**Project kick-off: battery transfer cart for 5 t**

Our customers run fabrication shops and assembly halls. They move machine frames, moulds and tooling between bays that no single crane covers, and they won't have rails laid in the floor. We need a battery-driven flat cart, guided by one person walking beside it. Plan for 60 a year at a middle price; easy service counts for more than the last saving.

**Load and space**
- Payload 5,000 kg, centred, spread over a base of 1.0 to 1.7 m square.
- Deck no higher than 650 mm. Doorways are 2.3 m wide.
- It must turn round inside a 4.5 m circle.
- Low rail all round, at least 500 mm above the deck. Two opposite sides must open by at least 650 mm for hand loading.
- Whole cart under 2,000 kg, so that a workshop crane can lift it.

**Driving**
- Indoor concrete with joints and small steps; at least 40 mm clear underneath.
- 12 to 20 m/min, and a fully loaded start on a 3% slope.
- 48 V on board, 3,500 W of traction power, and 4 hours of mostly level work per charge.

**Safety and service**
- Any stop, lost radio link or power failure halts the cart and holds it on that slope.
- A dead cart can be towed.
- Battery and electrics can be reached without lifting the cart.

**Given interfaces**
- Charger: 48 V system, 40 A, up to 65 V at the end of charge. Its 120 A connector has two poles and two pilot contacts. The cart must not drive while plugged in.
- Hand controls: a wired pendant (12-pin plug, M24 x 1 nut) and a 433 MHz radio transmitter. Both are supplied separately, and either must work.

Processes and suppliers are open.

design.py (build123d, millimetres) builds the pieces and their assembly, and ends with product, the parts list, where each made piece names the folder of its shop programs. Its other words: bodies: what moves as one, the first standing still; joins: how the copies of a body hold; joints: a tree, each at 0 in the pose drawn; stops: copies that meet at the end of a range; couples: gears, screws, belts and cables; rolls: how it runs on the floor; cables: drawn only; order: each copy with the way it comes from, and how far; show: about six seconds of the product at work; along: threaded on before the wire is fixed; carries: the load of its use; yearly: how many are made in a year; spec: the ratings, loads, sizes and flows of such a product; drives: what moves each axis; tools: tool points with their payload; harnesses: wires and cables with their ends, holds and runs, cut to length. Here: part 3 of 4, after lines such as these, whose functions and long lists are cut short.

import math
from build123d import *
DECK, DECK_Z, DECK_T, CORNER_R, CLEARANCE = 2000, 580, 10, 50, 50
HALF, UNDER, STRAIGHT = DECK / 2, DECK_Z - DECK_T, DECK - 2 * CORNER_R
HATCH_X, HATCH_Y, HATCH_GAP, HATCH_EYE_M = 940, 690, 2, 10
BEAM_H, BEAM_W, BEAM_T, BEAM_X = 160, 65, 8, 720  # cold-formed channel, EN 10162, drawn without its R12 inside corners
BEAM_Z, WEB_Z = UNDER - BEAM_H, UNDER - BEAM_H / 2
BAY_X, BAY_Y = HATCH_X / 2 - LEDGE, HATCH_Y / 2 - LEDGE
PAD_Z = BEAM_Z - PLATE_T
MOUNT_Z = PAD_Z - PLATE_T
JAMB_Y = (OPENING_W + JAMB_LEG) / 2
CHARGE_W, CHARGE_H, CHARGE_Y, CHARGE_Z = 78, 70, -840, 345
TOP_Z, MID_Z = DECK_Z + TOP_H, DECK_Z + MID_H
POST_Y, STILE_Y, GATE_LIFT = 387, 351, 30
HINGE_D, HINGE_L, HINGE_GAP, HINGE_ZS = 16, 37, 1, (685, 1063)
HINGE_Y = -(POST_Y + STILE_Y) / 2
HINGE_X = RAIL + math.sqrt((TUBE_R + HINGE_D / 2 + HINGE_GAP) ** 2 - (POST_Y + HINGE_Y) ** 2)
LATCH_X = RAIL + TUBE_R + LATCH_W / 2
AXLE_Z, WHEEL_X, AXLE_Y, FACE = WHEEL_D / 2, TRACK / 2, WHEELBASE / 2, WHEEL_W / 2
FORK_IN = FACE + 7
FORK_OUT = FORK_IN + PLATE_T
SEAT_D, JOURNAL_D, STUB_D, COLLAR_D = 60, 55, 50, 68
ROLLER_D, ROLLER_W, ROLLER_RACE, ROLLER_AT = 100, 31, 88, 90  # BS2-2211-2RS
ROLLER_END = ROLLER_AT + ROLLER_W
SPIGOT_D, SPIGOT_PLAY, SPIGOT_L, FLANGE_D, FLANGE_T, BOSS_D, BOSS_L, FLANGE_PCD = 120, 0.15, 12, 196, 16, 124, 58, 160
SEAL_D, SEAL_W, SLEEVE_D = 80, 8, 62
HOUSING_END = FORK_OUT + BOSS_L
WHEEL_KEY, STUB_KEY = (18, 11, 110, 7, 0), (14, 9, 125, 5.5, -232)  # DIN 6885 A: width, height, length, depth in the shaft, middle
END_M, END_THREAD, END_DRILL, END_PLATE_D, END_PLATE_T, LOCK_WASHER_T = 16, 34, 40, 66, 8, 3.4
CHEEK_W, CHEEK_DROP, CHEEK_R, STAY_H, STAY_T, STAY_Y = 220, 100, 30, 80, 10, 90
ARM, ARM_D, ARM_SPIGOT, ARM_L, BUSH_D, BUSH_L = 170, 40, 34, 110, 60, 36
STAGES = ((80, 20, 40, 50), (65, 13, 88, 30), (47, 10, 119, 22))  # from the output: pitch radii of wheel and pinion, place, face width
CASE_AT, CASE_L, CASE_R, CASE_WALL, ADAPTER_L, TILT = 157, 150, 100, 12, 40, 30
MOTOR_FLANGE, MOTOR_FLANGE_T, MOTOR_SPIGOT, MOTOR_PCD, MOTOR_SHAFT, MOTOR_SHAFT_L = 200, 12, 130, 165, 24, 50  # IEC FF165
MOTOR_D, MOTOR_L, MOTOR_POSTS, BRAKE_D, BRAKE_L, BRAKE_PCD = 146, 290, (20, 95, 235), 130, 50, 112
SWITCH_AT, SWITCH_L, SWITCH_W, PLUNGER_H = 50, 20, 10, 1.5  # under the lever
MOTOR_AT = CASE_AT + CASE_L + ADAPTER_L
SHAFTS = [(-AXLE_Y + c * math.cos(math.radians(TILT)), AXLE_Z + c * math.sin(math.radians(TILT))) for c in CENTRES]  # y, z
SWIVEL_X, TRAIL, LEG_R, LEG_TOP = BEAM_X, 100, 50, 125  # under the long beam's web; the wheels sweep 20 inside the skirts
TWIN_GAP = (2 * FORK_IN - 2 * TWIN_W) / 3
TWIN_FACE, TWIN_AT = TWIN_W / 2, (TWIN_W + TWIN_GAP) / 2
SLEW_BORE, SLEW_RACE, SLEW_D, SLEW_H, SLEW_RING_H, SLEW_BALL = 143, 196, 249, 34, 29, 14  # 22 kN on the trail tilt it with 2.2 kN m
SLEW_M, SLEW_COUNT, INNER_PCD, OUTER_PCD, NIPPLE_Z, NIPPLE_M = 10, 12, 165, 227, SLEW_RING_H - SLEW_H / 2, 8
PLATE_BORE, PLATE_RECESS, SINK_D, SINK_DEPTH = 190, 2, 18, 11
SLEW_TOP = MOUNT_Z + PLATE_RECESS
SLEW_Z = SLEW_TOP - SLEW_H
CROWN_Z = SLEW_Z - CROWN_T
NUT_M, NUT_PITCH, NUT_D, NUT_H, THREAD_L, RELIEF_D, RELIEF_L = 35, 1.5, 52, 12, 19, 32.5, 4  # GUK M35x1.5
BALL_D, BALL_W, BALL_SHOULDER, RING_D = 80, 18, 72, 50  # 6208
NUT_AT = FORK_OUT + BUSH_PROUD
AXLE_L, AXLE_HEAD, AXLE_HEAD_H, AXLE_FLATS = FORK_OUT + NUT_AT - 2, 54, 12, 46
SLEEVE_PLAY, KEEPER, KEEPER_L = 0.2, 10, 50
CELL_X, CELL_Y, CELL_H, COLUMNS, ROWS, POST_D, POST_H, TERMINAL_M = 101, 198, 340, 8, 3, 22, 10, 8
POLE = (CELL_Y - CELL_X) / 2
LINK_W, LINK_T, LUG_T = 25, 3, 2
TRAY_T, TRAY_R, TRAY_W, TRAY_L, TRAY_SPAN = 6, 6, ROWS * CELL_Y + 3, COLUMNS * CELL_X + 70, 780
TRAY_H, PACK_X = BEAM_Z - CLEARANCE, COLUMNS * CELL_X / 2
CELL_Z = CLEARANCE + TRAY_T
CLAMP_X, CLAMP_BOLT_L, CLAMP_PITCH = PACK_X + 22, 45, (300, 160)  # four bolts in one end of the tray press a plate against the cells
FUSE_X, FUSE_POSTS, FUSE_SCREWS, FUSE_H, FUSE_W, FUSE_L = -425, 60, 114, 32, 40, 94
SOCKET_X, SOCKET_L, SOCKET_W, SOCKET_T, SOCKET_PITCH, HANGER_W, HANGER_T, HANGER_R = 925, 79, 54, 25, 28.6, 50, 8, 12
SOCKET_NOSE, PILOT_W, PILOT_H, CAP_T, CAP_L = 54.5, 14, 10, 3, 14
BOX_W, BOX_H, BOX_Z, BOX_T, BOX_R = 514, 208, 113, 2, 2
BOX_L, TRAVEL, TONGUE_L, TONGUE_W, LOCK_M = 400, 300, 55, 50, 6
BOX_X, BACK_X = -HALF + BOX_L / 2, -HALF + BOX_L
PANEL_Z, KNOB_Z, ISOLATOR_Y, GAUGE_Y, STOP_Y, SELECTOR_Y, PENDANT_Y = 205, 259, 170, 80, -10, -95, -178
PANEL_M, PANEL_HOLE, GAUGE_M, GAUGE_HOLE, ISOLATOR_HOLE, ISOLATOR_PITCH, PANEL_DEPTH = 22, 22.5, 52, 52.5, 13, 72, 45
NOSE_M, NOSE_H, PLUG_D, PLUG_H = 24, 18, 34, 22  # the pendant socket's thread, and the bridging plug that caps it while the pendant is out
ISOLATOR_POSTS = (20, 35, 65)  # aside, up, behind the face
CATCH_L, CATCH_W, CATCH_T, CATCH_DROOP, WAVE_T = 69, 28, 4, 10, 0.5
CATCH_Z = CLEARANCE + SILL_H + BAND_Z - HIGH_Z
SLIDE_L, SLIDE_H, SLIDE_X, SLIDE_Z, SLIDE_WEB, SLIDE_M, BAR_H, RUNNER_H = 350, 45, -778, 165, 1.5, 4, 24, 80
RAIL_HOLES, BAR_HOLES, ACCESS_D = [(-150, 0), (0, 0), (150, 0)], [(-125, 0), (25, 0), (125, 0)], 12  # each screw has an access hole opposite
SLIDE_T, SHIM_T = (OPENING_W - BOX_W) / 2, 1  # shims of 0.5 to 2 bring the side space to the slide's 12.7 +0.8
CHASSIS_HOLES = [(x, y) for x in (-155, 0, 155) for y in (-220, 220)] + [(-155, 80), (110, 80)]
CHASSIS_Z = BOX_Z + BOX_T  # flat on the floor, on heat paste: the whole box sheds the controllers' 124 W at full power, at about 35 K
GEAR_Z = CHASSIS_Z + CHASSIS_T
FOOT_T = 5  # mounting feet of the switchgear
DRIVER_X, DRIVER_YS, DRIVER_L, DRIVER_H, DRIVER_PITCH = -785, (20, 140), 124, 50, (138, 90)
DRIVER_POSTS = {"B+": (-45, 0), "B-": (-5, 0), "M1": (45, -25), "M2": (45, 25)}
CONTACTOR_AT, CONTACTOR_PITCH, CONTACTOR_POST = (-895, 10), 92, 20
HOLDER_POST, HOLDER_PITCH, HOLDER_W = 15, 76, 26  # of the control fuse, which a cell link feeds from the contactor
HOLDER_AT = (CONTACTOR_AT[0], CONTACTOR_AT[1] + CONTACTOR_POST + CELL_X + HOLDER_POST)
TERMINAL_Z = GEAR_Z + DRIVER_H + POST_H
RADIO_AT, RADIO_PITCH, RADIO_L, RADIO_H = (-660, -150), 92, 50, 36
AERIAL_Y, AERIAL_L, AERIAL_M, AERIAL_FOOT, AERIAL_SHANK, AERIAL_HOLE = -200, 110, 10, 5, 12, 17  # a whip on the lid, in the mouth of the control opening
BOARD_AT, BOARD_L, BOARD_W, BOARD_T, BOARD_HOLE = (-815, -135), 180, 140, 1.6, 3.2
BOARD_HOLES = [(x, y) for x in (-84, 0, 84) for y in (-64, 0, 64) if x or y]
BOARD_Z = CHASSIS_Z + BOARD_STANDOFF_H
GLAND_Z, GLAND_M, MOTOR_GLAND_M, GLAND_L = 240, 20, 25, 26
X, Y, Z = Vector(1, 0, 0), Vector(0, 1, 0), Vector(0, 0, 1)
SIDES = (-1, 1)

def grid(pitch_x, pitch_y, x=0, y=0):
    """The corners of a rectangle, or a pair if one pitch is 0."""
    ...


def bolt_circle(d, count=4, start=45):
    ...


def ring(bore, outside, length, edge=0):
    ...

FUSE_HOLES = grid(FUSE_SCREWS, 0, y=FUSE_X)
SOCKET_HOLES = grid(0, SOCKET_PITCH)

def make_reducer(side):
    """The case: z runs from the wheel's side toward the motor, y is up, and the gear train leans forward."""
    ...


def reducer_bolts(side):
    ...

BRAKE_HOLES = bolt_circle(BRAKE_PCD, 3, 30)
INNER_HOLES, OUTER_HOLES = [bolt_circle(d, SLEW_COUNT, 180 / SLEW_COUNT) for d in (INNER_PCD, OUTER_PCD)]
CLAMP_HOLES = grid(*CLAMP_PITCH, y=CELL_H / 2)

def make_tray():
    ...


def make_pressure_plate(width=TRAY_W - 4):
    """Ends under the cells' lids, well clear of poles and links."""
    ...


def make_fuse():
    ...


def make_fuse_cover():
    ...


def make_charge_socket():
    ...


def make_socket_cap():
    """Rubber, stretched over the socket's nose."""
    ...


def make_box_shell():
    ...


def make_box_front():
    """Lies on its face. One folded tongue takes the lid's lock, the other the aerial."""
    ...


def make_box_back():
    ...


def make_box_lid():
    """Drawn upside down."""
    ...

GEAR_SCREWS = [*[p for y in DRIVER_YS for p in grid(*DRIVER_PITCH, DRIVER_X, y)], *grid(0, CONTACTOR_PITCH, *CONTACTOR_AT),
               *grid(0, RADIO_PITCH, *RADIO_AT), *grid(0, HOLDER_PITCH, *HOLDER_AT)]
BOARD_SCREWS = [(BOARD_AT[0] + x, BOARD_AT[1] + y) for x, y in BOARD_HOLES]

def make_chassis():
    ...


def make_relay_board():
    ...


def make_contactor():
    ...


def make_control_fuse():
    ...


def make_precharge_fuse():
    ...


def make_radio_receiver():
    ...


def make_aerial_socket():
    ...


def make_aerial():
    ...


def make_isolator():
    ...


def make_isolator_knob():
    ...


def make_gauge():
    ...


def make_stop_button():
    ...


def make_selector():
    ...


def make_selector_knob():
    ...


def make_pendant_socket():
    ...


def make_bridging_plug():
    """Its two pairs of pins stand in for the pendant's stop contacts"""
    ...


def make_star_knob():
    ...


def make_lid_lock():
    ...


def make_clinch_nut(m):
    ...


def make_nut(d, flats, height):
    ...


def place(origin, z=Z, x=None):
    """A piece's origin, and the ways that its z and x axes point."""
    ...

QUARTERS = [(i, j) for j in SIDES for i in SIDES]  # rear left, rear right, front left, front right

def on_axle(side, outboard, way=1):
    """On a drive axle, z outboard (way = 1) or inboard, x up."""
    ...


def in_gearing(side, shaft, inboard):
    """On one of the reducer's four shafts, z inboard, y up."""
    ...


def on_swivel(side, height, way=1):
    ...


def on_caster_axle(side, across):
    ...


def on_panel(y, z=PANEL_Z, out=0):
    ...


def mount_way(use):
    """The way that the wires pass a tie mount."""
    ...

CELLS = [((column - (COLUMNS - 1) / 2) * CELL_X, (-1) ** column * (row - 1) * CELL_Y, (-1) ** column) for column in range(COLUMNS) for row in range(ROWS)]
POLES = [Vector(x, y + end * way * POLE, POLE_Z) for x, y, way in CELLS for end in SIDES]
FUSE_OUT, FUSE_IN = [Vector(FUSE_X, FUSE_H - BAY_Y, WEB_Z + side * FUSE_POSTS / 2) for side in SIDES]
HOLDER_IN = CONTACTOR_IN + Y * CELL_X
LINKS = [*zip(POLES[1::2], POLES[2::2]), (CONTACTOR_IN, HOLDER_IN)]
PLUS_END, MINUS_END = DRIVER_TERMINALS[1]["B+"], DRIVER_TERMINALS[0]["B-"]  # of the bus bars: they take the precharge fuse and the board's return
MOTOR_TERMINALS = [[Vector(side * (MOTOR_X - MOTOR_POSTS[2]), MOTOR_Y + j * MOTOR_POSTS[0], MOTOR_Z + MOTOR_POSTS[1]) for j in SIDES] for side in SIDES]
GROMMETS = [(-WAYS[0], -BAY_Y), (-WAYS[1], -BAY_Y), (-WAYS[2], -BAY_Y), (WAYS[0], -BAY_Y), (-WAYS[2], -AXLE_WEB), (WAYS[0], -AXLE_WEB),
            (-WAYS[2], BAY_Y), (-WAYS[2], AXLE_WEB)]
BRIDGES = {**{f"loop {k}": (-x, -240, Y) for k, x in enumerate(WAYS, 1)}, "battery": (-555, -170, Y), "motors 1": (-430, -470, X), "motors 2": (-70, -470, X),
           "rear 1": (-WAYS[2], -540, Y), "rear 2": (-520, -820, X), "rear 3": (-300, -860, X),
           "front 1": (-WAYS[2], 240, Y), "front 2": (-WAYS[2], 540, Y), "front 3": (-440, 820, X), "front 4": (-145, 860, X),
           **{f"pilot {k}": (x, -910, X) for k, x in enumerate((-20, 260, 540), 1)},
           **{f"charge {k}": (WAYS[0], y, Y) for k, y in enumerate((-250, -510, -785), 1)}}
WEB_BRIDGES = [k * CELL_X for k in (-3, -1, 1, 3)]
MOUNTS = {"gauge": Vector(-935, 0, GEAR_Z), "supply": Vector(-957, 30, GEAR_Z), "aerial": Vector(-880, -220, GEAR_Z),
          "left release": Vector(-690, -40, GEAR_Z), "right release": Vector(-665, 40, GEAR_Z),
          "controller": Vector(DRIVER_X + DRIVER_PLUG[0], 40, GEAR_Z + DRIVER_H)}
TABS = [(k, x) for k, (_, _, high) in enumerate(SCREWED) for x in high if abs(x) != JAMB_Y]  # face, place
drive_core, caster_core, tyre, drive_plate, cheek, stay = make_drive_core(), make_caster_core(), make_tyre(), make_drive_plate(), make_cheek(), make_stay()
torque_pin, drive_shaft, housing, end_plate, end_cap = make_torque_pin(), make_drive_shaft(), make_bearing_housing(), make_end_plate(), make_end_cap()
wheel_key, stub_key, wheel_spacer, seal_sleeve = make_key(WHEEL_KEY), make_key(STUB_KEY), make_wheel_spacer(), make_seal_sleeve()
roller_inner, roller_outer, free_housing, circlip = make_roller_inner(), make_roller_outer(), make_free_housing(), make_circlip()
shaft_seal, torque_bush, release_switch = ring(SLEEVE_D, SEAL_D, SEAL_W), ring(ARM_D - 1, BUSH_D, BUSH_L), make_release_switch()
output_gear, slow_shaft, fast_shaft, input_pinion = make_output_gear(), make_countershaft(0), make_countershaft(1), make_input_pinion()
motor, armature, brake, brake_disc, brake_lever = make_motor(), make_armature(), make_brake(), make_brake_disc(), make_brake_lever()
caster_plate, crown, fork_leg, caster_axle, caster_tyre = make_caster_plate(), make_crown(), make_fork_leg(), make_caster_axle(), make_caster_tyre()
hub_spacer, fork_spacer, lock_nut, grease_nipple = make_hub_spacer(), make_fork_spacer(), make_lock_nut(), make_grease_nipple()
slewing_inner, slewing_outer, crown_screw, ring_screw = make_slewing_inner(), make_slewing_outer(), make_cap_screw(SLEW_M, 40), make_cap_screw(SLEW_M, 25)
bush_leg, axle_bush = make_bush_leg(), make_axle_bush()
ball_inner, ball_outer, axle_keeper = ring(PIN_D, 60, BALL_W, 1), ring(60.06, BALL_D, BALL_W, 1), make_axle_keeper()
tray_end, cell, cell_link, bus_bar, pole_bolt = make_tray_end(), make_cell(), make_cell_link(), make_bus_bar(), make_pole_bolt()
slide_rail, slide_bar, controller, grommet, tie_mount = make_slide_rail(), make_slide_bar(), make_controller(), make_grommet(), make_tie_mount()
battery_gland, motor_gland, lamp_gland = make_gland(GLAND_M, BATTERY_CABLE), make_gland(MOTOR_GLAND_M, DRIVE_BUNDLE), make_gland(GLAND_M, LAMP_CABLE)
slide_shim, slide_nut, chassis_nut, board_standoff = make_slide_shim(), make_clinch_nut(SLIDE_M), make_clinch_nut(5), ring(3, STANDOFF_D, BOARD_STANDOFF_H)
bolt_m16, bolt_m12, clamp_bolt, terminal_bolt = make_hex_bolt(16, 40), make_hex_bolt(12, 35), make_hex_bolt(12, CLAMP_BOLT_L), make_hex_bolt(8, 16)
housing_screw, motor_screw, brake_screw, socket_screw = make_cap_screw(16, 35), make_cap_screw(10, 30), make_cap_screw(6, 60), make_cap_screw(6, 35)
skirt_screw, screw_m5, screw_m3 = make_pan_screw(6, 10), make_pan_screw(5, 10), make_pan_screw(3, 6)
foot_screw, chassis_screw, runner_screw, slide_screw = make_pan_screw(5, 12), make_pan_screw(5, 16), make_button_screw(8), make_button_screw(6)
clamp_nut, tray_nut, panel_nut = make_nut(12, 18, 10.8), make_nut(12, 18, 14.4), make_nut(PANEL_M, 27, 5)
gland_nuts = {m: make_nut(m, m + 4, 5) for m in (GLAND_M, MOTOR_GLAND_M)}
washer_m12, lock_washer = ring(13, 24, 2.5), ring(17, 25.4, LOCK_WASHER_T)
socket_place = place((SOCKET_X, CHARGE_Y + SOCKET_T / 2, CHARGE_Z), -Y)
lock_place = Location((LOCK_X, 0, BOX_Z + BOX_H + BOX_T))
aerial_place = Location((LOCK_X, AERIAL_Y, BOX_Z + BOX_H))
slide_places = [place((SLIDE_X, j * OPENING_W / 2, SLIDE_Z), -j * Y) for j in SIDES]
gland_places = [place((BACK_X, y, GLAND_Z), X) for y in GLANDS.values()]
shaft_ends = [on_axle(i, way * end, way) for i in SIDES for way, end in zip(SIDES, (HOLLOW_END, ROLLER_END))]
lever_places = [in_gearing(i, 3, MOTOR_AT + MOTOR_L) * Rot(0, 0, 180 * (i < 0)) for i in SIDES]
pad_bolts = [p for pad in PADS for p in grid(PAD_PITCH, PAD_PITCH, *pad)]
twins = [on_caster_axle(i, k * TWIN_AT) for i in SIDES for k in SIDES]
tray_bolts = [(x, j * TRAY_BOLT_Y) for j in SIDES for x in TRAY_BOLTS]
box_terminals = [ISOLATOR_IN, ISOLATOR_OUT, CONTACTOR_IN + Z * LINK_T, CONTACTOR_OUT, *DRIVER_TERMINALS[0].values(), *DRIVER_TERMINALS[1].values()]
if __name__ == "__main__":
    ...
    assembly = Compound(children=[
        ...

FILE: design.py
        *[place((i * WHEEL_X, j * STAY_Y - AXLE_Y, MOUNT_Z - STAY_H / 2), X) * stay for i in SIDES for j in SIDES],  # Stay
        *[on_axle(i, -FORK_OUT, -1) * Pos(ARM, 0) * torque_pin for i in SIDES],  # Torque pin
        *[on_axle(i, 0) * drive_core for i in SIDES],  # Drive core
        *[on_axle(i, 0) * tyre for i in SIDES],  # Tyre
        *[on_axle(i, 0) * drive_shaft for i in SIDES],  # Drive shaft
        *[on_axle(i, WHEEL_KEY[4]) * Pos(SEAT_D / 2 - WHEEL_KEY[3], 0) * wheel_key for i in SIDES],  # Wheel key
        *[on_axle(i, STUB_KEY[4]) * Pos(STUB_D / 2 - STUB_KEY[3], 0) * stub_key for i in SIDES],  # Reducer key
        *[on_axle(i, FACE) * wheel_spacer for i in SIDES],  # Wheel spacer
        *[on_axle(i, -ROLLER_END, -1) * seal_sleeve for i in SIDES],  # Seal sleeve
        *[on_axle(i, way * ROLLER_AT, way) * roller_inner for i in SIDES for way in SIDES],  # Roller bearing inner
        *[on_axle(i, way * ROLLER_AT, way) * roller_outer for i in SIDES for way in SIDES],  # Roller bearing outer
        *[on_axle(i, -FORK_OUT, -1) * housing for i in SIDES],  # Bearing housing
        *[on_axle(i, -ROLLER_AT) * circlip for i in SIDES],  # Circlip
        *[on_axle(i, FORK_OUT) * free_housing for i in SIDES],  # Free housing
        *[on_axle(i, way * (FORK_OUT + FLANGE_T), way) * Pos(p) * housing_screw for i in SIDES for way in SIDES for p in bolt_circle(FLANGE_PCD)],  # Housing screw
        *[on_axle(i, -HOUSING_END) * shaft_seal for i in SIDES],  # Shaft seal
        *[on_axle(i, HOUSING_END - SEAL_W) * end_cap for i in SIDES],  # End cap
        *[p * end_plate for p in shaft_ends],  # End plate
        *[p * Pos(0, 0, END_PLATE_T) * lock_washer for p in shaft_ends],  # Lock washer
        *[p * Pos(0, 0, END_PLATE_T + LOCK_WASHER_T) * bolt_m16 for p in shaft_ends],  # End bolt
        in_gearing(-1, 0, CASE_AT) * make_reducer(-1),  # Left reducer-1
        in_gearing(1, 0, CASE_AT) * make_reducer(1),  # Right reducer-1
        *[in_gearing(i, 0, CASE_AT) * Pos(0, ARM) * torque_bush for i in SIDES],  # Torque bush
        *[on_axle(i, -CASE_AT, -1) * output_gear for i in SIDES],  # Output gear
        *[in_gearing(i, 1, CASE_AT) * slow_shaft for i in SIDES],  # Slow countershaft
        *[in_gearing(i, 2, CASE_AT) * fast_shaft for i in SIDES],  # Fast countershaft
        *[in_gearing(i, 3, CASE_AT) * input_pinion for i in SIDES],  # Input pinion
        *[in_gearing(i, 3, MOTOR_AT) * motor for i in SIDES],  # Motor
        *[in_gearing(i, 3, MOTOR_AT) * armature for i in SIDES],  # Armature
        *[in_gearing(i, 3, MOTOR_AT + MOTOR_FLANGE_T) * Pos(p) * motor_screw for i in SIDES for p in bolt_circle(MOTOR_PCD)],  # Motor screw
        *[in_gearing(i, 3, MOTOR_AT + MOTOR_L) * brake for i in SIDES],  # Brake
        *[in_gearing(i, 3, MOTOR_AT + MOTOR_L) * brake_disc for i in SIDES],  # Brake disc
        *[p * brake_lever for p in lever_places],  # Brake lever
        *[p * Pos(SWITCH_AT, 0, BRAKE_L) * release_switch for p in lever_places],  # Release switch
        *[in_gearing(i, 3, MOTOR_AT + MOTOR_L + BRAKE_L) * Pos(p) * brake_screw for i in SIDES for p in BRAKE_HOLES],  # Brake screw

        *[on_swivel(i, PAD_Z, -1) * caster_plate for i in SIDES],  # Caster plate
        *[on_swivel(i, SLEW_TOP - SLEW_RING_H) * slewing_outer for i in SIDES],  # Slewing ring outer
        *[on_swivel(i, SLEW_Z) * slewing_inner for i in SIDES],  # Slewing ring inner
        *[on_swivel(i, PAD_Z - SINK_DEPTH) * Pos(p) * ring_screw for i in SIDES for p in OUTER_HOLES],  # Ring screw
        *[on_swivel(i, SLEW_Z + SLEW_RING_H) * Pos(p) * crown_screw for i in SIDES for p in INNER_HOLES],  # Crown screw
        *[on_swivel(i, CROWN_Z) * crown for i in SIDES],  # Crown
        *[on_swivel(i, SLEW_TOP - SLEW_RING_H) * place((0, SLEW_D / 2, NIPPLE_Z), Y) * grease_nipple for i in SIDES],  # Grease nipple
        *[on_caster_axle(i, -FORK_OUT) * fork_leg for i in SIDES],  # Fork leg
        *[on_caster_axle(i, FORK_IN) * bush_leg for i in SIDES],  # Bush leg
        *[on_caster_axle(i, -FORK_OUT) * caster_axle for i in SIDES],  # Caster axle
        *[on_caster_axle(i, -FORK_OUT - KEEPER) * Pos(0, (AXLE_FLATS + KEEPER) / 2 + SLEEVE_PLAY) * axle_keeper for i in SIDES],  # Axle keeper
        *[on_caster_axle(i, FORK_IN - TWIN_GAP) * axle_bush for i in SIDES],  # Axle bush
        *[on_caster_axle(i, NUT_AT) * lock_nut for i in SIDES],  # Lock nut
        *[on_caster_axle(i, 2 * k * TWIN_AT - TWIN_GAP / 2) * fork_spacer for i in SIDES for k in (-1, 0)],  # Fork spacer
        *[p * Pos(0, 0, BALL_W - TWIN_FACE) * hub_spacer for p in twins],  # Hub spacer
        *[p * Pos(0, 0, z) * ball_inner for p in twins for z in (-TWIN_FACE, TWIN_FACE - BALL_W)],  # Ball bearing inner
        *[p * Pos(0, 0, z) * ball_outer for p in twins for z in (-TWIN_FACE, TWIN_FACE - BALL_W)],  # Ball bearing outer
        *[p * caster_core for p in twins],  # Caster core
        *[p * caster_tyre for p in twins],  # Caster tyre
        *[place((x, y, MOUNT_Z), -Z) * lock_washer for x, y in pad_bolts],  # Lock washer
        *[place((x, y, MOUNT_Z - LOCK_WASHER_T), -Z) * bolt_m16 for x, y in pad_bolts],  # Pad bolt

        Location((0, 0, CLEARANCE), (0, 0, 90)) * make_tray(),  # Tray-1
        *[place((x, 0, CELL_Z), X) * tray_end for x in (-PACK_X - TRAY_T, CLAMP_X)],  # Tray end
        *[place((x, y, BEAM_Z - TRAY_T), -Z) * washer_m12 for x, y in tray_bolts],  # Tray washer
        *[place((x, y, BEAM_Z - TRAY_T - 2.5), -Z) * bolt_m12 for x, y in tray_bolts],  # Tray bolt
        *[Location((x, y, BEAM_Z + BEAM_T)) * tray_nut for x, y in tray_bolts],  # Tray nut
        *[place((x, y, CELL_Z), Z, way * X) * cell for x, y, way in CELLS],  # Cell
        place((PACK_X, 0, CELL_Z), X) * make_pressure_plate(),  # Pressure plate-1
        *[place((PACK_X + TRAY_T + CLAMP_BOLT_L, y, CELL_Z + z), X) * clamp_bolt for y, z in CLAMP_HOLES],  # Clamp bolt
        *[place((CLAMP_X + TRAY_T * (i > 0), y, CELL_Z + z), i * X) * clamp_nut for i in SIDES for y, z in CLAMP_HOLES],  # Clamp nut
        *[place((a + b) / 2, Z, b - a) * cell_link for a, b in LINKS],  # Cell link
        *[Location(p + Z * (LINK_T if p in POLES[1:-1] else LUG_T)) * pole_bolt for p in POLES],  # Pole bolt
        place((FUSE_X, -BAY_Y, WEB_Z), Y) * make_fuse(),  # Fuse-1
        place((FUSE_X, -BAY_Y, WEB_Z), Y) * make_fuse_cover(),  # Fuse cover-1
        *[place((x, FOOT_T - BAY_Y, WEB_Z + z), Y) * screw_m5 for z, x in FUSE_HOLES],  # Fuse screw
        socket_place * make_charge_socket(),  # Charge socket-1
        socket_place * make_socket_cap(),  # Socket cap-1
        *[socket_place * Pos(x, y, SOCKET_T) * socket_screw for x, y in SOCKET_HOLES],  # Socket screw
        *[place((x, y, WEB_Z), math.copysign(1, y) * Y) * grommet for x, y in GROMMETS],  # Grommet

        Location((BOX_X, 0, BOX_Z)) * make_box_shell(),  # Box shell-1
        place((-HALF, 0, BOX_Z), X) * make_box_front(),  # Box front-1
        place((BACK_X - BOX_T, 0, BOX_Z), X) * make_box_back(),  # Box back-1
        place((BOX_X, 0, BOX_Z + BOX_H + BOX_T), -Z) * make_box_lid(),  # Box lid-1
        lock_place * make_lid_lock(),  # Lid lock-1
        lock_place * place((0, 0, -2 * BOX_T), -Z) * make_clinch_nut(LOCK_M),  # Clinch nut-1
        *[p * slide_rail for p in slide_places],  # Slide rail
        *[p * slide_bar for p in slide_places],  # Slide bar
        *[p * Pos(0, 0, -SHIM_T) * slide_shim for p in slide_places],  # Slide shim
        *[p * Pos(x, y, SLIDE_WEB) * runner_screw for p in slide_places for x, y in RAIL_HOLES],  # Runner screw
        *[p * place((x, y, SLIDE_T - SLIDE_WEB), -Z) * slide_screw for p in slide_places for x, y in BAR_HOLES],  # Slide screw
        *[p * Pos(x, y, SLIDE_T + BOX_T) * slide_nut for p in slide_places for x, y in BAR_HOLES],  # Slide nut
        *[place((BOX_X + x, y, BOX_Z), -Z) * chassis_nut for x, y in CHASSIS_HOLES],  # Chassis nut
        Location((BOX_X, 0, CHASSIS_Z)) * make_chassis(),  # Chassis-1
        *[Location((BOX_X + x, y, GEAR_Z)) * chassis_screw for x, y in CHASSIS_HOLES],  # Chassis screw
        *[Location((DRIVER_X, y, GEAR_Z)) * controller for y in DRIVER_YS],  # Controller
        *[place((DRIVER_X + DRIVER_POSTS[pole][0], sum(DRIVER_YS) / 2, TERMINAL_Z), Z, Y) * bus_bar for pole in ("B+", "B-")],  # Bus bar
        Location((*CONTACTOR_AT, GEAR_Z)) * make_contactor(),  # Contactor-1
        Location((*HOLDER_AT, GEAR_Z)) * make_control_fuse(),  # Control fuse-1
        Location(PLUS_END) * make_precharge_fuse(),  # Precharge fuse-1
        Location((*RADIO_AT, GEAR_Z)) * make_radio_receiver(),  # Radio receiver-1
        aerial_place * make_aerial_socket(),  # Aerial socket-1
        aerial_place * place((0, 0, -BOX_T), -Z) * make_nut(AERIAL_M, 16, 5),  # Aerial nut-1
        aerial_place * Pos(0, 0, AERIAL_FOOT) * make_aerial(),  # Aerial-1

        *[Location((x, y, GEAR_Z + FOOT_T)) * foot_screw for x, y in GEAR_SCREWS],  # Foot screw
        *[Location((x, y, CHASSIS_Z)) * board_standoff for x, y in BOARD_SCREWS],  # Board standoff
        Location((*BOARD_AT, BOARD_Z)) * make_relay_board(),  # Relay board-1
        *[Location((x, y, BOARD_Z + BOARD_T)) * screw_m3 for x, y in BOARD_SCREWS],  # Board screw
        *[place(p, Z, mount_way(use).cross(Z)) * tie_mount for use, p in MOUNTS.items()],  # Tie mount
        on_panel(ISOLATOR_Y) * make_isolator(),  # Isolator-1
        on_panel(ISOLATOR_Y) * make_isolator_knob(),  # Isolator knob-1
        *[on_panel(ISOLATOR_Y + j * ISOLATOR_PITCH / 2) * screw_m5 for j in SIDES],  # Isolator screw
        on_panel(GAUGE_Y) * make_gauge(),  # Gauge-1
        on_panel(GAUGE_Y, out=-BOX_T) * Rot(180, 0, 0) * ring(GAUGE_M, 62, 8),  # Gauge nut-1
        on_panel(STOP_Y) * make_stop_button(),  # Stop button-1
        on_panel(SELECTOR_Y) * make_selector(),  # Selector-1
        on_panel(SELECTOR_Y) * make_selector_knob(),  # Selector knob-1
        on_panel(PENDANT_Y) * make_pendant_socket(),  # Pendant socket-1
        on_panel(PENDANT_Y) * make_bridging_plug(),  # Bridging plug-1
        *[on_panel(y, out=-BOX_T) * Rot(180, 0, 0) * panel_nut for y in (STOP_Y, SELECTOR_Y, PENDANT_Y)],  # Panel nut
        on_panel(STOP_Y, KNOB_Z) * make_star_knob(),  # Star knob-1
        on_panel(STOP_Y, KNOB_Z, -BOX_T - 2) * ring(8.4, 24, 2),  # Knob washer-1
        on_panel(STOP_Y, KNOB_Z, -BOX_T - 2) * Rot(180, 0, 0) * make_nut(8, 13, 9.2),  # Knob nut-1
        *[p * battery_gland for p in gland_places[:2]],  # Battery gland
        *[p * motor_gland for p in gland_places[2:4]],  # Motor gland
        *[p * lamp_gland for p in gland_places[4:]],  # Lamp gland
        *[p * place((0, 0, -BOX_T), -Z) * gland_nuts[GLAND_M] for p in gland_places[:2] + gland_places[4:]],  # Gland nut
        *[p * place((0, 0, -BOX_T), -Z) * gland_nuts[MOTOR_GLAND_M] for p in gland_places[2:4]],  # Motor gland nut
        *[Location(p + Z * LUG_T * (p != MINUS_END)) * terminal_bolt for p in (*box_terminals, *MOTOR_TERMINALS[0], *MOTOR_TERMINALS[1])],  # Terminal bolt
        *[place(p + Y * LUG_T, Y) * terminal_bolt for p in (FUSE_IN, FUSE_OUT)],  # Terminal bolt
        Location(HOLDER_IN + Z * LINK_T) * terminal_bolt,  # Terminal bolt-19
    ])


# ================================================================ pieces
S235, S355, C45, DC01 = "mild steel S235", "structural steel S355", "steel C45", "steel DC01"
YELLOW, GREY, BLACK, BLUE = "#f2b200 paint", "#d5d3cb paint", "#26282b paint", "#1d5fa6 paint"
PITCH = {5: 0.8, 6: 1, 8: 1.25, 10: 1.5, GLAND_M: 1.5, MOTOR_GLAND_M: 1.5, PANEL_M: 1, NOSE_M: 1, NUT_M: NUT_PITCH, GAUGE_M: 1.5}
REDUCER = "shaft-mounted three-stage helical reducer 94:1, 1500 N m, hollow shaft 50, input IEC FF165, oil-filled and sealed"
MOTOR = "DC traction motor 48 V 1750 W 1500 rpm 43 A, flange IEC FF165"
BRAKE = "spring-applied electromagnetic brake 20 N m, 48 V 30 W, with latching hand release and its monitoring contact"
SLEWING = "four-point ball slewing ring 143 x 249 x 34, tilting moment 12 kN m, lip seals on both sides, outer ring tapped"
SLIDE = "ball-bearing drawer slide 45 x 350, travel 300, 45 kg"
LAMP = "red LED warning lamp with sounder 24 V 3 W"
SELECTOR = "selector switch 22 mm, pendant - off - radio, four poles with positive opening, 110 V 6 A"


def made(material, finish, *names):
    return {name: {"folder": name.lower().replace(" ", "_"), "material": material, "finish": finish} for name in names}


def bought(name, finish, material, grams, threads=()):
    return {"bought": name, "finish": finish, "material": material, "grams": grams, **({"threads": list(threads)} if threads else {})}


def standard(size, *names):
    return {name: {"bought": size} for name in names}


def threads(d, z0, z1, at=((0, 0),), male=False):
    return [{"male": male, "d": d, "pitch": PITCH[d], "from": [x, y, z0], "to": [x, y, z1]} for x, y in at]


def post_threads(top, at):
    return threads(TERMINAL_M, top, top - 18, at)


def cross_threads(aside, up, z):
    return [{"male": False, "d": TERMINAL_M, "pitch": PITCH[TERMINAL_M], "from": [i * aside, up, z], "to": [i * aside, up - 18, z]} for i in SIDES]


BARREL = threads(PANEL_M, 0, -16, male=True)
PIECES = {
    **made(S235, YELLOW, "Deck", "Hatch", "Hatch rib", "Long beam", "Bay beam", "Axle beam", "Ledge", "Outrigger", "Band", "Rear band", "Control band",
           "Stiffener", "Gusset", "Corner", "Sill", "Front sill", "Control sill", "Jamb", "Runner", "Skirt tab", "Lifting eye", "Towing eye", "Tie bridge", "Web bridge", "Socket hanger",
           "End skirt", "Front skirt", "Closed skirt", "Control skirt", "Top rail", "Middle post", "Corner post", "End rail", "Side rail", "Side top rail", "Gate post",
           "Gate hoop", "Gate bar", "Gate stop", "Latch eye"),
    **made(S355, YELLOW, "Wheel pad"),
    **made(S355, BLACK, "Drive plate", "Cheek", "Stay", "Torque pin", "Caster plate", "Crown", "Fork leg", "Bush leg", "Axle keeper"),
    **made(S235, BLACK, "Tray", "Tray end", "Pressure plate"),
    **made(S235, BLUE, "Catch"),
    **made(C45, "blackened steel", "Drive shaft", "Caster axle"),
    **made(S355, "blackened steel", "Wheel spacer", "Seal sleeve", "Hub spacer", "Fork spacer", "Axle bush", "End plate"),
    **made("cast iron", BLACK, "Caster core"),
    **made("ductile iron", BLACK, "Drive core", "Bearing housing", "Free housing"),
    **made("rubber", "#5a3322 plastic", "Tyre", "Caster tyre"),
    **made("galvanised steel DX51D", "zinc steel", "Slide shim"),
    **made(DC01, GREY, "Box shell", "Box front", "Box back", "Box lid"),
    **made("copper", "tin", "Bus bar"),
    **made("copper", BLACK, "Cell link"),  # tinned, and insulated with epoxy powder but for the contact faces
    **made("aluminium 5052-H32", "aluminium", "Chassis", "Rating plate"),
    **made("FR4", "green", "Relay board"),
    **{name: bought(REDUCER, "#35586e paint", "cast iron", 32000, threads(10, CASE_L + ADAPTER_L, CASE_L + ADAPTER_L - 20, reducer_bolts(side)))
       for name, side in (("Left reducer", -1), ("Right reducer", 1))},
    "Output gear": bought(REDUCER, "steel", "steel", 9000),
    "Slow countershaft": bought(REDUCER, "steel", "steel", 4000),
    "Fast countershaft": bought(REDUCER, "steel", "steel", 1600),
    "Input pinion": bought(REDUCER, "steel", "steel", 800),
    "Torque bush": bought("rubber torque-arm bush 40 x 60 x 36", "black rubber", "rubber NR", 70),
    "Motor": bought(MOTOR, BLACK, "steel", 18000, cross_threads(*MOTOR_POSTS) + threads(6, MOTOR_L, MOTOR_L - 14, BRAKE_HOLES)),
    "Armature": bought(MOTOR, "steel", "steel", 10000),
    "Brake": bought(BRAKE, "zinc steel", "steel", 3200),
    "Brake disc": bought(BRAKE, "steel", "steel", 400),
    "Brake lever": bought(BRAKE, "zinc steel", "steel", 250),
    "Release switch": bought(BRAKE, "black plastic", "PBT-GF30", 5),
    "Wheel key": bought("parallel key DIN 6885 A 18x11x110", "steel", C45, 165),
    "Reducer key": bought("parallel key DIN 6885 A 14x9x125", "steel", C45, 120),
    **{f"Roller bearing {part}": bought("sealed spherical roller bearing BS2-2211-2RS, 55 x 100 x 31", "steel", "steel", 500) for part in ("inner", "outer")},
    **{f"Ball bearing {part}": bought("sealed ball bearing 6208-2RS C3, 40 x 80 x 18", "steel", "steel", 185) for part in ("inner", "outer")},
    "Slewing ring inner": bought(SLEWING, "steel", "steel", 3000),
    "Slewing ring outer": bought(SLEWING, "steel", "steel", 3800, threads(SLEW_M, SLEW_RING_H, 0, OUTER_HOLES) + [
        {"male": False, "d": NIPPLE_M, "pitch": PITCH[NIPPLE_M], "from": [0, SLEW_D / 2, NIPPLE_Z], "to": [0, SLEW_D / 2 - 12, NIPPLE_Z]}]),
    "Circlip": bought("internal circlip DIN 472 100x3", "blackened steel", "spring steel", 42),
    "Shaft seal": bought("radial shaft seal 62 x 80 x 8", "black rubber", "rubber NBR", 30),
    "End cap": bought("sealing end cap 80 x 8", "black rubber", "rubber NBR", 40),
    "Lock washer": bought("wedge-locking washer pair M16, 17 x 25.4 x 3.4", "zinc steel", "steel", 7),
    "Lock nut": bought("self-locking shaft nut GUK M35x1.5", "zinc steel", "steel", 100, threads(NUT_M, 0, NUT_H)),
    "Grease nipple": bought("grease nipple DIN 71412 A M8", "zinc steel", "steel", 6, threads(NIPPLE_M, 0, -8, male=True)),
    "Cell": bought("sealed lead-acid traction cell 2 V 250 Ah", "#33363a plastic", "PP", 16000, post_threads(CELL_H + POST_H, grid(0, 2 * POLE))),
    "Pole bolt": bought("insulated battery pole screw M8x16, head moulded in PP", "black plastic", "steel", 14, threads(TERMINAL_M, 0, -16, male=True)),
    "Fuse": bought("fuse holder with sealed class T fuse 160 V 100 A, ignition-protected to ISO 8846", "black plastic", "PBT-GF30", 200,
                   post_threads(FUSE_H, grid(0, FUSE_POSTS))),
    "Fuse cover": bought("snap-on insulating cover 44 x 98", "black plastic", "PC", 35),
    "Control fuse": bought("fuse holder with blade fuse 80 V 7.5 A, M8 inlet", "black plastic", "PBT-GF30", 70, post_threads(DRIVER_H + POST_H, [(0, -HOLDER_POST)])),
    "Charge socket": bought("finger-safe battery connector 120 A, two poles and two pilot contacts", "dark grey plastic", "PC", 150),
    "Socket cap": bought("push-on rubber dust cap 54 x 35", "black rubber", "rubber EPDM", 15),
    "Controller": bought("four-quadrant DC motor controller 48 V, 50 A rated, 100 A peak, with ramps, clamped 1 A brake output and ready contact",
                         "black plastic", "aluminium", 1200, post_threads(DRIVER_H + POST_H, DRIVER_POSTS.values())),
    "Precharge fuse": bought("stud-mounted fuse holder with blade fuse 80 V 3 A, M8 eye", "black plastic", "PBT-GF30", 25),
    "Contactor": bought("DC contactor 125 A, coil 48 V 8 W, with an auxiliary make contact and a mirror break contact",
                        "black plastic", "PBT-GF30", 450, post_threads(DRIVER_H + POST_H, grid(0, 2 * CONTACTOR_POST))),
    "Radio receiver": bought("radio remote receiver 24 V 2 W, two stop contacts, start, four keys, speed output and SMA socket", "orange plastic", "ABS", 200),
    "Aerial socket": bought("bulkhead aerial base with SMA socket", "chrome", "brass C360", 12,
                            threads(AERIAL_M, 0, -AERIAL_SHANK, male=True) + threads(6, AERIAL_FOOT, AERIAL_FOOT - 10)),
    "Aerial": bought("whip aerial 433 MHz", "black plastic", "ABS", 15, threads(6, 0, -8, male=True)),
    "Isolator": bought("battery disconnect switch ED250, 96 V 250 A", "black plastic", "PBT-GF30", 500, cross_threads(*ISOLATOR_POSTS[:2], -ISOLATOR_POSTS[2])
                       + threads(5, -BOX_T, -12, grid(ISOLATOR_PITCH, 0)) + threads(8, 16, 28, male=True)),
    "Isolator knob": bought("mushroom knob 57, M8", "#c8161d plastic", "PA6", 40, threads(8, 16, 30)),
    "Gauge": bought("round battery gauge 48 V, input to 80 V, 52 mm", "black plastic", "ABS", 90, threads(GAUGE_M, 0, -20, male=True)),
    "Gauge nut": bought("ring nut M52x1.5", "black plastic", "PA6", 8, threads(GAUGE_M, 0, 8)),
    "Stop button": bought("emergency stop switch 22 mm, twist release, normally closed, 110 V 6 A", "#c8161d plastic", "PA6", 50, BARREL),
    "Selector": bought(SELECTOR, "chrome", "zinc", 50, BARREL),
    "Selector knob": bought(SELECTOR, "black plastic", "PA6", 4),
    "Pendant socket": bought("round panel socket 22 mm, 12 pins, 5 A", "chrome", "zinc", 45, BARREL + threads(NOSE_M, 8, NOSE_H, male=True)),
    "Bridging plug": bought("bridging plug for a round 12-pin socket, coupling nut M24x1", "chrome", "zinc", 35, threads(NOSE_M, 9, NOSE_H)),
    "Star knob": bought("star knob 40 with stud M8x16", "black plastic", "PA6", 25, threads(8, 0, -16, male=True)),
    "Knob washer": bought("large washer ISO 7093, 8.4 x 24 x 2", "zinc steel", "steel", 6),
    "Lid lock": bought("keyed screw lock M6, head 30", "black paint", "zinc", 35, threads(LOCK_M, 0, -12, male=True)),
    "Panel nut": bought("panel nut M22x1", "zinc steel", "steel", 10, threads(PANEL_M, 0, 5)),
    "Lamp base": bought(LAMP, "black plastic", "ABS", 90, BARREL),
    "Lamp lens": bought(LAMP, "#c8161d plastic", "PC", 40),
    "Slide rail": bought(SLIDE, "blackened steel", "steel", 300),
    "Slide bar": bought(SLIDE, "blackened steel", "steel", 200),
    **{f"{name} gland": bought(f"cable gland M{m}x1.5 for {sizes} mm", "black plastic", "PA6", 12, threads(m, 0, -10, male=True))
       for name, m, sizes in (("Battery", GLAND_M, "6 to 12"), ("Motor", MOTOR_GLAND_M, "11 to 17"), ("Lamp", GLAND_M, "6 to 12"))},
    **{name: bought(f"gland nut M{m}x1.5", "black plastic", "PA6", 2, threads(m, 0, 5)) for name, m in (("Gland nut", GLAND_M), ("Motor gland nut", MOTOR_GLAND_M))},
    "Tie mount": bought("self-adhesive cable tie mount 19 x 19", "white plastic", "PA6", 1),
    "Grommet": bought("rubber grommet for a 30 hole in 8 plate", "black rubber", "rubber EPDM", 3),
    **{f"Hinge {half}": bought("weld-on drop hinge 16 x 75", YELLOW, S235, 60) for half in ("pin", "socket")},
    "Latch pin": bought("ball detent pin 10 x 45 with pull ring and lanyard", "zinc steel", "steel", 40),
    "Towing sign": bought("self-adhesive sign 120 x 60: tow by rigid drawbar only, 15 m/min at most", "white plastic", "PC", 4),
    "Transmitter box": bought("self-adhesive box with hinged lid, 240 x 90 x 100", "black plastic", "ABS", 350),
    "Eye bolt": bought("lifting eye bolt DIN 580 M10", "zinc steel", "steel", 110, threads(HATCH_EYE_M, 0, -17, male=True)),
    **standard("ISO4017 M16x40", "Pad bolt", "End bolt"),
    **standard("ISO4017 M12x35", "Tray bolt"), **standard("ISO7089 M12", "Tray washer"), **standard("ISO7040 M12", "Tray nut"),
    **standard("ISO4017 M12x45", "Clamp bolt"), **standard("ISO4032 M12", "Clamp nut"),
    **standard("ISO4017 M8x16", "Terminal bolt"), **standard("ISO7040 M8", "Knob nut"), **standard("ISO4035 M10", "Aerial nut"),
    **standard("ISO4762 M10x40", "Crown screw"), **standard("ISO4762 M10x25", "Ring screw"),
    **standard("ISO4762 M16x35", "Housing screw"), **standard("ISO4762 M10x30", "Motor screw"),
    **standard("ISO4762 M6x60", "Brake screw"), **standard("ISO4762 M6x35", "Socket screw"),
    **standard("ISO7045 M6x10", "Skirt screw"), **standard("ISO7045 M6x16", "Catch screw"), **standard("DIN137 M6", "Wave washer"),
    **standard("ISO7045 M5x10", "Fuse screw", "Isolator screw"), **standard("ISO7045 M5x12", "Foot screw"), **standard("ISO7045 M5x16", "Chassis screw"),
    **standard("ISO7380 M4x8", "Runner screw"), **standard("ISO7380 M4x6", "Slide screw"), **standard("ISO7045 M3x6", "Board screw"),
    **standard("CLINCH M4", "Slide nut"), **standard("CLINCH M5", "Chassis nut"), **standard("CLINCH M6", "Clinch nut"),
    **standard("STANDOFF M3x16", "Board standoff"), **standard("RIVET 3x6", "Rivet"),
}


# ================================================================ what is joined, what moves
def copies(name, first, last):
    return [f"{name}-{k}" for k in range(first, last + 1)]


def share(name, count, n):
    """The n-th set of so many copies."""
    return copies(name, count * (n - 1) + 1, count * n)


def joined(kind, one, *others):
    return [[other, one, kind] for other in others]


HANDS = ((1, -1, "left"), (2, 1, "right"))  # number of the copies, side, name
TWINS = [(2 * n - (k < 0), hand, f"{hand} {'outer' if k == i else 'inner'} caster wheel", i * SWIVEL_X + k * TWIN_AT)
         for n, i, hand in HANDS for k in SIDES]  # number of the copies, caster, name, x
BANDS, SILLS = ["Rear band-1", "Band-1", "Band-2", "Control band-1"], ["Sill-1", "Sill-2", "Front sill-1", "Control sill-1"]
SKIRTS = ["@end skirt 1", "Closed skirt-1", "@end skirt 2", "Control skirt-1"]
OUTWARD = (-Y, X, Y, -X)
CROSS_BEAMS = copies("Bay beam", 1, 2) + copies("Axle beam", 1, 2)
BRIDGE_COPY = {name: f"Tie bridge-{k}" for k, name in enumerate(BRIDGES, 1)}
ON_DECK, ON_WEB = list(BRIDGE_COPY.values()), copies("Web bridge", 1, len(WEB_BRIDGES))

# All welds are MAG fillets, but for the box, which is TIG welded. The tray's ends are welded from outside, clear of the cells.
JOINS = [*joined("weld", "Deck-1", "Long beam-1", "Long beam-2", *CROSS_BEAMS, "Ledge-1", "Ledge-2", *BANDS, *copies("Corner", 1, 4), *copies("Lifting eye", 1, 4),
                 *ON_DECK, "Socket hanger-1", *copies("Outrigger", 1, 4), *copies("Middle post", 1, 2), *copies("Corner post", 1, 4), *copies("Gate post", 1, 4)),
         *joined("weld", "Bay beam-1", *ON_WEB), *joined("weld", "Hatch-1", "Hatch rib-1", "Hatch rib-2"),
         *[["Hatch-1", seat, "rests"] for seat in ("Bay beam-1", "Bay beam-2", "Ledge-1", "Ledge-2")],
         *joined("rests", "Tray-1", "Pressure plate-1", *copies("Cell", 1, len(CELLS))),  # and the clamp bolts press them together
         *joined("weld", "Tray-1", "Tray end-1", "Tray end-2"), *joined("weld", "Box shell-1", "Box front-1", "Box back-1"),
         *joined("weld", "Towing eye-1", "Deck-1", BANDS[2]), ["Towing sign-1", BANDS[2], "glue"], ["Transmitter box-1", "Deck-1", "glue"],
         ["Clinch nut-1", "Box front-1", "press"], *joined("glue", "Chassis-1", *copies("Tie mount", 1, len(MOUNTS) - 1)), [f"Tie mount-{len(MOUNTS)}", "Controller-1", "glue"],
         *[[copy, "Box shell-1", "press"] for copy in copies("Chassis nut", 1, len(CHASSIS_HOLES)) + copies("Slide nut", 1, 6)], ["Fuse cover-1", "Fuse-1", "snap"],
         *[[copy, "Chassis-1", "press"] for copy in copies("Board standoff", 1, len(BOARD_HOLES))]]
for k in range(4):
    JOINS += joined("weld", f"Corner-{k + 1}", BANDS[k], BANDS[(k + 1) % 4], SILLS[k], SILLS[(k + 1) % 4])
    JOINS += joined("weld", BANDS[k], *[f"Skirt tab-{n}" for n, (face, _) in enumerate(TABS, 1) if face == k])
for k, (i, j) in enumerate(QUARTERS, 1):
    beam, end, side_band = f"Long beam-{1 + (i > 0)}", 1 + (j > 0), BANDS[1 if i > 0 else 3]
    JOINS += joined("weld", f"Outrigger-{k}", beam, side_band) + joined("weld", f"Lifting eye-{k}", beam, side_band)
    ribs = share("Stiffener", 2, k) + share("Gusset", 2, k)
    JOINS += joined("weld", beam, *ribs) + joined("weld", f"Wheel pad-{k}", beam, f"Axle beam-{end}", f"Outrigger-{k}", *ribs)
    JOINS += joined("weld", f"Corner post-{k}", f"Top rail-{end}", f"End rail-{k}", f"Side rail-{k}", f"Side top rail-{k}")
    JOINS += joined("weld", f"Side top rail-{k}", f"Top rail-{end}", f"Gate post-{k}")
    JOINS += joined("weld", f"Gate post-{k}", f"Side rail-{k}") + joined("weld", f"Middle post-{end}", f"End rail-{k}")

BODIES, JOINTS, COUPLES = {"frame": ["Deck-1"]}, [], []
for n, i, hand in HANDS:
    JOINS += joined("weld", f"Long beam-{n}", *CROSS_BEAMS, BANDS[0], BANDS[2]) + joined("weld", f"Ledge-{n}", "Bay beam-1", "Bay beam-2")
    JOINS += joined("weld", f"Jamb-{n}", BANDS[3], SILLS[3], f"Runner-{n}") + joined("weld", f"Runner-{n}", "Long beam-1")
    JOINS += joined("weld", f"Middle post-{n}", f"Top rail-{n}")
    JOINS += joined("weld", f"Gate post-{n}", *share("Hinge pin", 2, n)) + joined("weld", f"Gate post-{n + 2}", f"Latch eye-{n + 2}", f"Gate stop-{n}")
    JOINS += joined("weld", f"Gate hoop-{n}", f"Gate bar-{n}", f"Latch eye-{n}", *share("Hinge socket", 2, n))
    JOINS += joined("weld", f"Drive plate-{n}", *share("Cheek", 2, n), *share("Stay", 2, n)) + joined("weld", f"Torque pin-{n}", f"Cheek-{2 * n - 1}")
    JOINS += [[a, b, "weld"] for a in share("Cheek", 2, n) for b in share("Stay", 2, n)]
    JOINS += joined("press", f"Bearing housing-{n}", f"Shaft seal-{n}") + joined("press", f"Free housing-{n}", f"End cap-{n}")
    JOINS += joined("snap", f"Bearing housing-{n}", f"Circlip-{n}")
    JOINS += joined("press", f"Drive shaft-{n}", f"Drive core-{n}", *share("Roller bearing inner", 2, n)) + joined("press", f"Torque bush-{n}", f"{hand.title()} reducer-1")
    JOINS += joined("overmould", f"Tyre-{n}", f"Drive core-{n}")
    JOINS += joined("weld", f"Crown-{n}", f"Fork leg-{n}", f"Bush leg-{n}")
    JOINS += joined("weld", f"Fork leg-{n}", f"Axle keeper-{n}")

    train = [f"{hand} wheel", f"{hand} slow shaft", f"{hand} fast shaft", f"{hand} rotor"]
    gears = [f"{name}-{n}" for name in ("Output gear", "Slow countershaft", "Fast countershaft", "Input pinion")]
    BODIES |= {
        train[0]: [f"{name}-{n}" for name in ("Drive core", "Tyre", "Drive shaft", "Wheel key", "Reducer key", "Wheel spacer", "Seal sleeve", "Output gear")]
        + share("Roller bearing inner", 2, n) + share("End plate", 2, n) + share("Lock washer", 2, n) + share("End bolt", 2, n),
        train[1]: [gears[1]], train[2]: [gears[2]], train[3]: [f"Armature-{n}", gears[3], f"Brake disc-{n}"],
        f"{hand} fork": [f"{name}-{n}" for name in ("Crown", "Slewing ring inner", "Fork leg", "Bush leg", "Caster axle", "Axle keeper", "Axle bush", "Lock nut")]
        + share("Crown screw", SLEW_COUNT, n) + share("Fork spacer", 2, n) + share("Hub spacer", 2, n) + share("Ball bearing inner", 4, n),
        f"{hand} gate": [f"Gate hoop-{n}", f"Gate bar-{n}", f"Latch eye-{n}"] + share("Hinge socket", 2, n),
        f"{hand} latch": [f"Latch pin-{n}"]}
    JOINTS += [{"name": name, "type": "hinge", "on": "frame", "moves": name, "at": [i * (WHEEL_X - (CASE_AT + CASE_L / 2) * (k > 0)), *SHAFTS[k]], "axis": -X}
               for k, name in enumerate(train)]
    JOINTS += [
        {"name": f"{hand} swivel", "type": "hinge", "on": "frame", "moves": f"{hand} fork", "at": [i * SWIVEL_X, AXLE_Y, SLEW_Z + SLEW_H / 2], "axis": Z},
        {"name": f"{hand} latch", "type": "slide", "on": "frame", "moves": f"{hand} latch", "at": [i * LATCH_X, POST_Y, MID_Z], "axis": Y, "range": [0, 60],
         "loose": True},  # its sprung ball keeps it in until a hand pulls it
        {"name": f"{hand} gate", "type": "hinge", "on": "frame", "moves": f"{hand} gate", "at": [i * HINGE_X, HINGE_Y, HINGE_ZS[0]], "axis": -i * Z,
         "range": [0, 180], "lifts_off": True, "after": {f"{hand} latch": 60}}]
    COUPLES += [{"follows": train[k + 1], "drive": train[k], "ratio": -wheel / pinion, "between": [gears[k + 1], gears[k]], "unit": True}
                for k, (wheel, pinion, _, _) in enumerate(STAGES)]
for k, hand, name, x in TWINS:
    JOINS += joined("overmould", f"Caster tyre-{k}", f"Caster core-{k}") + joined("press", f"Caster core-{k}", *share("Ball bearing outer", 2, k))
    BODIES[name] = [f"Caster core-{k}", f"Caster tyre-{k}"] + share("Ball bearing outer", 2, k)
    JOINTS.append({"name": name, "type": "hinge", "on": f"{hand} fork", "moves": name, "at": [x, AXLE_Y - TRAIL, AXLE_Z], "axis": -X})
BODIES["socket cap"] = ["Socket cap-1"]
JOINTS.append({"name": "socket cap", "type": "slide", "on": "frame", "moves": "socket cap", "at": [SOCKET_X + SOCKET_NOSE, CHARGE_Y, CHARGE_Z], "axis": X,
               "range": [0, 60], "loose": True})


# ================================================================ order of assembly
# Screws without a lock washer or lock nut go in with thread-locker; it also keeps the catch screw as set on its wave washer.
# The M16 hexagon bolts are class 8.8, oiled. Pad bolts take 200 N m; end bolts only 75 N m, as their end plates stand clear of the shaft.
def put(what, way=None, travel=100):
    step = {"put": [what] if isinstance(what, str) else list(what)}
    return step | {"from": way, "travel": travel} if way else step


def group(name, *steps):
    return {"group": name, "steps": list(steps)}


def members(steps):
    return [copy for step in steps for copy in (members(step["steps"]) if "group" in step else step["put"]) if not copy.startswith("@")]


def guardrail_steps():
    """The two halves are welded in a jig, stood on the deck as wholes, and welded round each foot."""
    steps = []
    for end, j, _ in HANDS:
        half = [put(f"Middle post-{end}")]
        corners = [(2 * end - 2 + n, i) for n, i, _ in HANDS]
        half += [put(f"{name}-{k}", i * X) for k, i in corners for name in ("End rail", "Corner post")] + [put(f"Top rail-{end}", Z)]
        half += [put(f"{name}-{k}", -j * Y, 700) for k, _ in corners for name in ("Side rail", "Side top rail", "Gate post")]
        steps += [group(f"guardrail {end}", *half), put(f"@guardrail {end}", Z, 650)]
    return steps


def frame_steps():
    """The frame is welded upside down on the deck plate, then turned over for the guardrail."""
    steps = [put("Deck-1"), put(copies("Long beam", 1, 2), -Z), put(CROSS_BEAMS, -Z, 200), put(copies("Ledge", 1, 2), -Z, 200),
             *[put([f"{name}-{k}" for name in ("Outrigger", "Lifting eye") for k in (n, n + 2)], i * X, 300) for n, i, _ in HANDS],
             put(ON_DECK, -Z, 200), {"put": ON_WEB, "path": [Y * 20, Z * -200]},
             *[put(share("Stiffener", 2, n) + share("Stiffener", 2, n + 2), i * X, 300) for n, i, _ in HANDS], put(copies("Gusset", 1, 8), -Z),
             *[put(copy, way) for copy, way in zip(BANDS, OUTWARD)], put("Towing eye-1", Y),
             put("Socket hanger-1", -Z, 200), put(copies("Wheel pad", 1, 4), -Z, 150), put(copies("Corner", 1, 4), -Z, 300),
             put(copies("Skirt tab", 1, len(TABS)), -Z, 450), put(copies("Jamb", 1, 2), -Z, 450), put(copies("Runner", 1, 2), -Z, 400), put(SILLS, -Z),
             *guardrail_steps()]
    for n, i, hand in HANDS:
        steps += [*[put(pair, i * X) for pair in zip(share("Hinge pin", 2, n), share("Hinge socket", 2, n))],
                  group(f"{hand} gate", put(f"Gate hoop-{n}"), put(f"Gate bar-{n}", -Z, 300), put(f"Latch eye-{n}", i * X)),
                  put(f"@{hand} gate", Z, 600), put(f"Gate stop-{n}", -i * X), put(f"Latch eye-{n + 2}", i * X)]
    return steps


def drive_steps(n, i, hand):
    """The cheeks are welded on a mandrel through their seats; the spherical bearings take up what is left out of line.
    The shaft is pressed into the wheel against a tube that backs the hub through the outer cheek.
    The locating bearing is clipped into its housing first, and pressed on by a tube that reaches its inner ring through the seal's bore."""
    out, inner, outer, shaft_end = i * X, 2 * n - 1, 2 * n, ("End plate", "Lock washer", "End bolt")
    return [
        put(f"Drive plate-{n}"), put(share("Cheek", 2, n), -Z), put(share("Stay", 2, n), -Z, 350), put(f"Torque pin-{n}", -out),
        group(f"{hand} drive wheel", put(f"Drive core-{n}"), {"put": [f"Tyre-{n}"], "in_place": "poured"}), put(f"@{hand} drive wheel", -Z, 300),
        group(f"{hand} shaft", put(f"Drive shaft-{n}"), put(f"Wheel key-{n}", Z)), put(f"@{hand} shaft", -out, 350),
        group(f"{hand} locating bearing", put(f"Bearing housing-{n}"), put([f"Roller bearing inner-{inner}", f"Roller bearing outer-{inner}"], out), put(f"Circlip-{n}", out)),
        put(f"@{hand} locating bearing", -out, 250), put(share("Housing screw", 4, inner), -out, 250), put(f"Seal sleeve-{n}", -out, 250),
        put(f"Wheel spacer-{n}", out), put([f"Roller bearing inner-{outer}", f"Roller bearing outer-{outer}"], out),
        *[put(f"{name}-{outer}", out) for name in shaft_end],
        put(f"Free housing-{n}", out), put(share("Housing screw", 4, outer), out), put(f"End cap-{n}", out), put(f"Shaft seal-{n}", -out, 250),
        {"put": [f"Reducer key-{n}"], "path": [Z * 20, -out * 200]},
        group(f"{hand} gear motor",
              put([f"{hand.title()} reducer-1", f"Output gear-{n}", f"Slow countershaft-{n}", f"Fast countershaft-{n}", f"Input pinion-{n}"]),
              put(f"Torque bush-{n}", out), put([f"Motor-{n}", f"Armature-{n}"], -out), put(share("Motor screw", 4, n), -out, 350),
              put([f"Brake-{n}", f"Brake disc-{n}", f"Brake lever-{n}", f"Release switch-{n}"], -out), put(share("Brake screw", 3, n), -out),
              put(share("Terminal bolt", 2, 6 + n), Z)),
        put(f"@{hand} gear motor", -out, 200), *[put(f"{name}-{inner}", -out, 450) for name in shaft_end]]


def caster_steps(n, hand):
    steps = [put(f"Crown-{n}"), put([f"Fork leg-{n}", f"Bush leg-{n}"], -Z), put(f"Axle keeper-{n}", -X),
             put([f"Slewing ring inner-{n}", f"Slewing ring outer-{n}"], Z), put(share("Crown screw", SLEW_COUNT, n), Z), put(f"Grease nipple-{n}", Y),
             put(f"Caster plate-{n}", Z), put(share("Ring screw", SLEW_COUNT, n), Z)]
    for k, _, name, _ in (twin for twin in TWINS if twin[1] == hand):
        first, second = [[f"Ball bearing outer-{b}", f"Ball bearing inner-{b}"] for b in (2 * k - 1, 2 * k)]
        steps += [group(name, put(f"Caster core-{k}"), {"put": [f"Caster tyre-{k}"], "in_place": "poured"}, put(first, -X), put(f"Hub spacer-{k}", X), put(second, X)),
                  put(f"@{name}", -Z, 250)]
    return steps + [put(share("Fork spacer", 2, n), -Z, 200), put(f"Caster axle-{n}", -X, 300), put(f"Axle bush-{n}", X), put(f"Lock nut-{n}", X)]


def battery_steps():
    row = lambda y: [f"Cell-{k}" for k, cell in enumerate(CELLS, 1) if cell[1] == y]
    return [
        group("tray", put("Tray-1"), put(copies("Tray end", 1, 2), Z, 400), put(copies("Clamp nut", 1, 4), -X), put(copies("Clamp nut", 5, 8), X),
              put(copies("Clamp bolt", 1, 4), X)), put("@tray", -Z, 400),
        *[{"put": share("Tray nut", 3, n), "path": [j * Y * 60, Z * -400]} for n, j, _ in HANDS],
        put(copies("Tray washer", 1, 6), -Z, 400), put(copies("Tray bolt", 1, 6), -Z, 400),
        {"put": ["Fuse-1"], "path": [Y * 100, Z * 800]}, {"put": copies("Fuse screw", 1, 2) + copies("Terminal bolt", 17, 18), "path": [Y * 100, Z * 800]},
        put("Pressure plate-1", Z, 1200), *[put(row(y)[k::2], Z, 1200) for y in (-CELL_Y, CELL_Y, 0) for k in (0, 1)],
        put(copies("Cell link", 1, len(CELLS) - 1), Z, 800), put(copies("Pole bolt", 1, len(POLES)), Z, 800)]


BOX_STEPS = [
    put("Box shell-1"), put(copies("Chassis nut", 1, len(CHASSIS_HOLES)), -Z), *[{"put": share("Slide nut", 3, n), "path": [-j * Y * 30, Z * 200]} for n, j, _ in HANDS],
    group("front", put("Box front-1"), put("Clinch nut-1", -Z, 250)), put("@front", -X), put("Box back-1", X),
    group("chassis", put("Chassis-1"), put(copies("Board standoff", 1, len(BOARD_HOLES)), -Z),
          put(["Controller-1", "Controller-2", "Contactor-1", "Radio receiver-1", "Relay board-1"], Z),
          put(copies("Foot screw", 1, 12) + copies("Board screw", 1, len(BOARD_HOLES)), Z), put(copies("Bus bar", 1, 2) + copies("Tie mount", 1, len(MOUNTS)), Z)),
    {"put": ["@chassis"], "path": [Z * 20, X * 27, Z * 250]}, {"put": copies("Chassis screw", 1, len(CHASSIS_HOLES)), "path": [Z * 120, X * 25, Z * 130]},
    put("Aerial socket-1", Z), {"put": ["Aerial nut-1"], "path": [Z * -20, X * 50, Z * 100]},
    {"put": ["Isolator-1"], "path": [X * 35, Z * 200]}, put(copies("Isolator screw", 1, 2), -X), put("Isolator knob-1", -X),
    put(["Gauge-1", "Stop button-1", "Pendant socket-1", "Star knob-1"], -X), put(["Selector-1", "Selector knob-1"], -X),
    {"put": ["Gauge nut-1", *copies("Panel nut", 3, 5), "Knob washer-1"], "path": [X * 55, Z * 200]}, {"put": ["Knob nut-1"], "path": [X * 55, Z * 200]},
    put(copies("Battery gland", 1, 2) + copies("Motor gland", 1, 2) + copies("Lamp gland", 1, 3), X),
    {"put": copies("Gland nut", 1, 5) + copies("Motor gland nut", 1, 2), "path": [X * -20, Z * 150]},
    put("Control fuse-1", Z, 250), put(copies("Foot screw", 13, 14), Z, 250), put([f"Cell link-{len(LINKS)}", "Precharge fuse-1"], Z, 200),
    put([*copies("Terminal bolt", 1, 12), "Terminal bolt-19"], Z, 200), put("Bridging plug-1", -X)]
BODIES |= {"drawer": members(BOX_STEPS) + copies("Slide bar", 1, 2) + copies("Slide screw", 1, 6) + ["Box lid-1", "Lid lock-1", "Aerial-1"], "catch": ["Catch-1"]}
JOINTS += [
    {"name": "catch", "type": "hinge", "on": "frame", "moves": "catch", "at": [-HALF, -JAMB_Y, CATCH_Z], "axis": X, "holds_by": ["Wave washer-1", "Catch-1"]},
    {"name": "drawer", "type": "slide", "on": "frame", "moves": "drawer", "at": [SLIDE_X, 0, SLIDE_Z], "axis": -X, "range": [0, TRAVEL], "after": {"catch": 90 + CATCH_DROOP}}]

ORDER = frame_steps()
for n, way in ((1, -Y), (2, -X)):
    ORDER += [put(f"Rating plate-{n}", way), put(share("Rivet", 4, n), way)]
ORDER += [put("Towing sign-1", Y), {"put": copies("Grommet", 1, 6), "path": [Y * 30, Z * -20]}, {"put": copies("Grommet", 7, 8), "path": [Y * -30, Z * -20]},
          put("Charge socket-1", X, 150), {"put": copies("Socket screw", 1, 2), "path": [Y * -40, X * 100]}, *battery_steps()]
for n, j, _ in HANDS:
    ORDER += [{"put": what, "path": [-j * Y * 100, X * -500]} for what in ([f"Slide shim-{n}"], [f"Slide rail-{n}", f"Slide bar-{n}"], share("Runner screw", 3, n))]
ORDER += [group("control box", *BOX_STEPS), put("@control box", -X, 550), *[put(share("Slide screw", 3, n), j * Y, 800) for n, j, _ in HANDS]]
for n, i, hand in HANDS:
    ORDER += [group(f"{hand} drive", *drive_steps(n, i, hand)), put(f"@{hand} drive", -Z, 400), group(f"{hand} caster", *caster_steps(n, hand)), put(f"@{hand} caster", -Z, 400)]
ORDER += [put(copies("Lock washer", 5, 20), -Z, 400), put(copies("Pad bolt", 1, 16), -Z, 450)]
for (n, j, _), skirt in zip(HANDS, ("End skirt-1", "Front skirt-1")):
    ORDER.append(group(f"end skirt {n}", put(skirt), put([f"Lamp base-{n}", f"Lamp lens-{n}"], j * Y), put(f"Panel nut-{n}", -j * Y)))
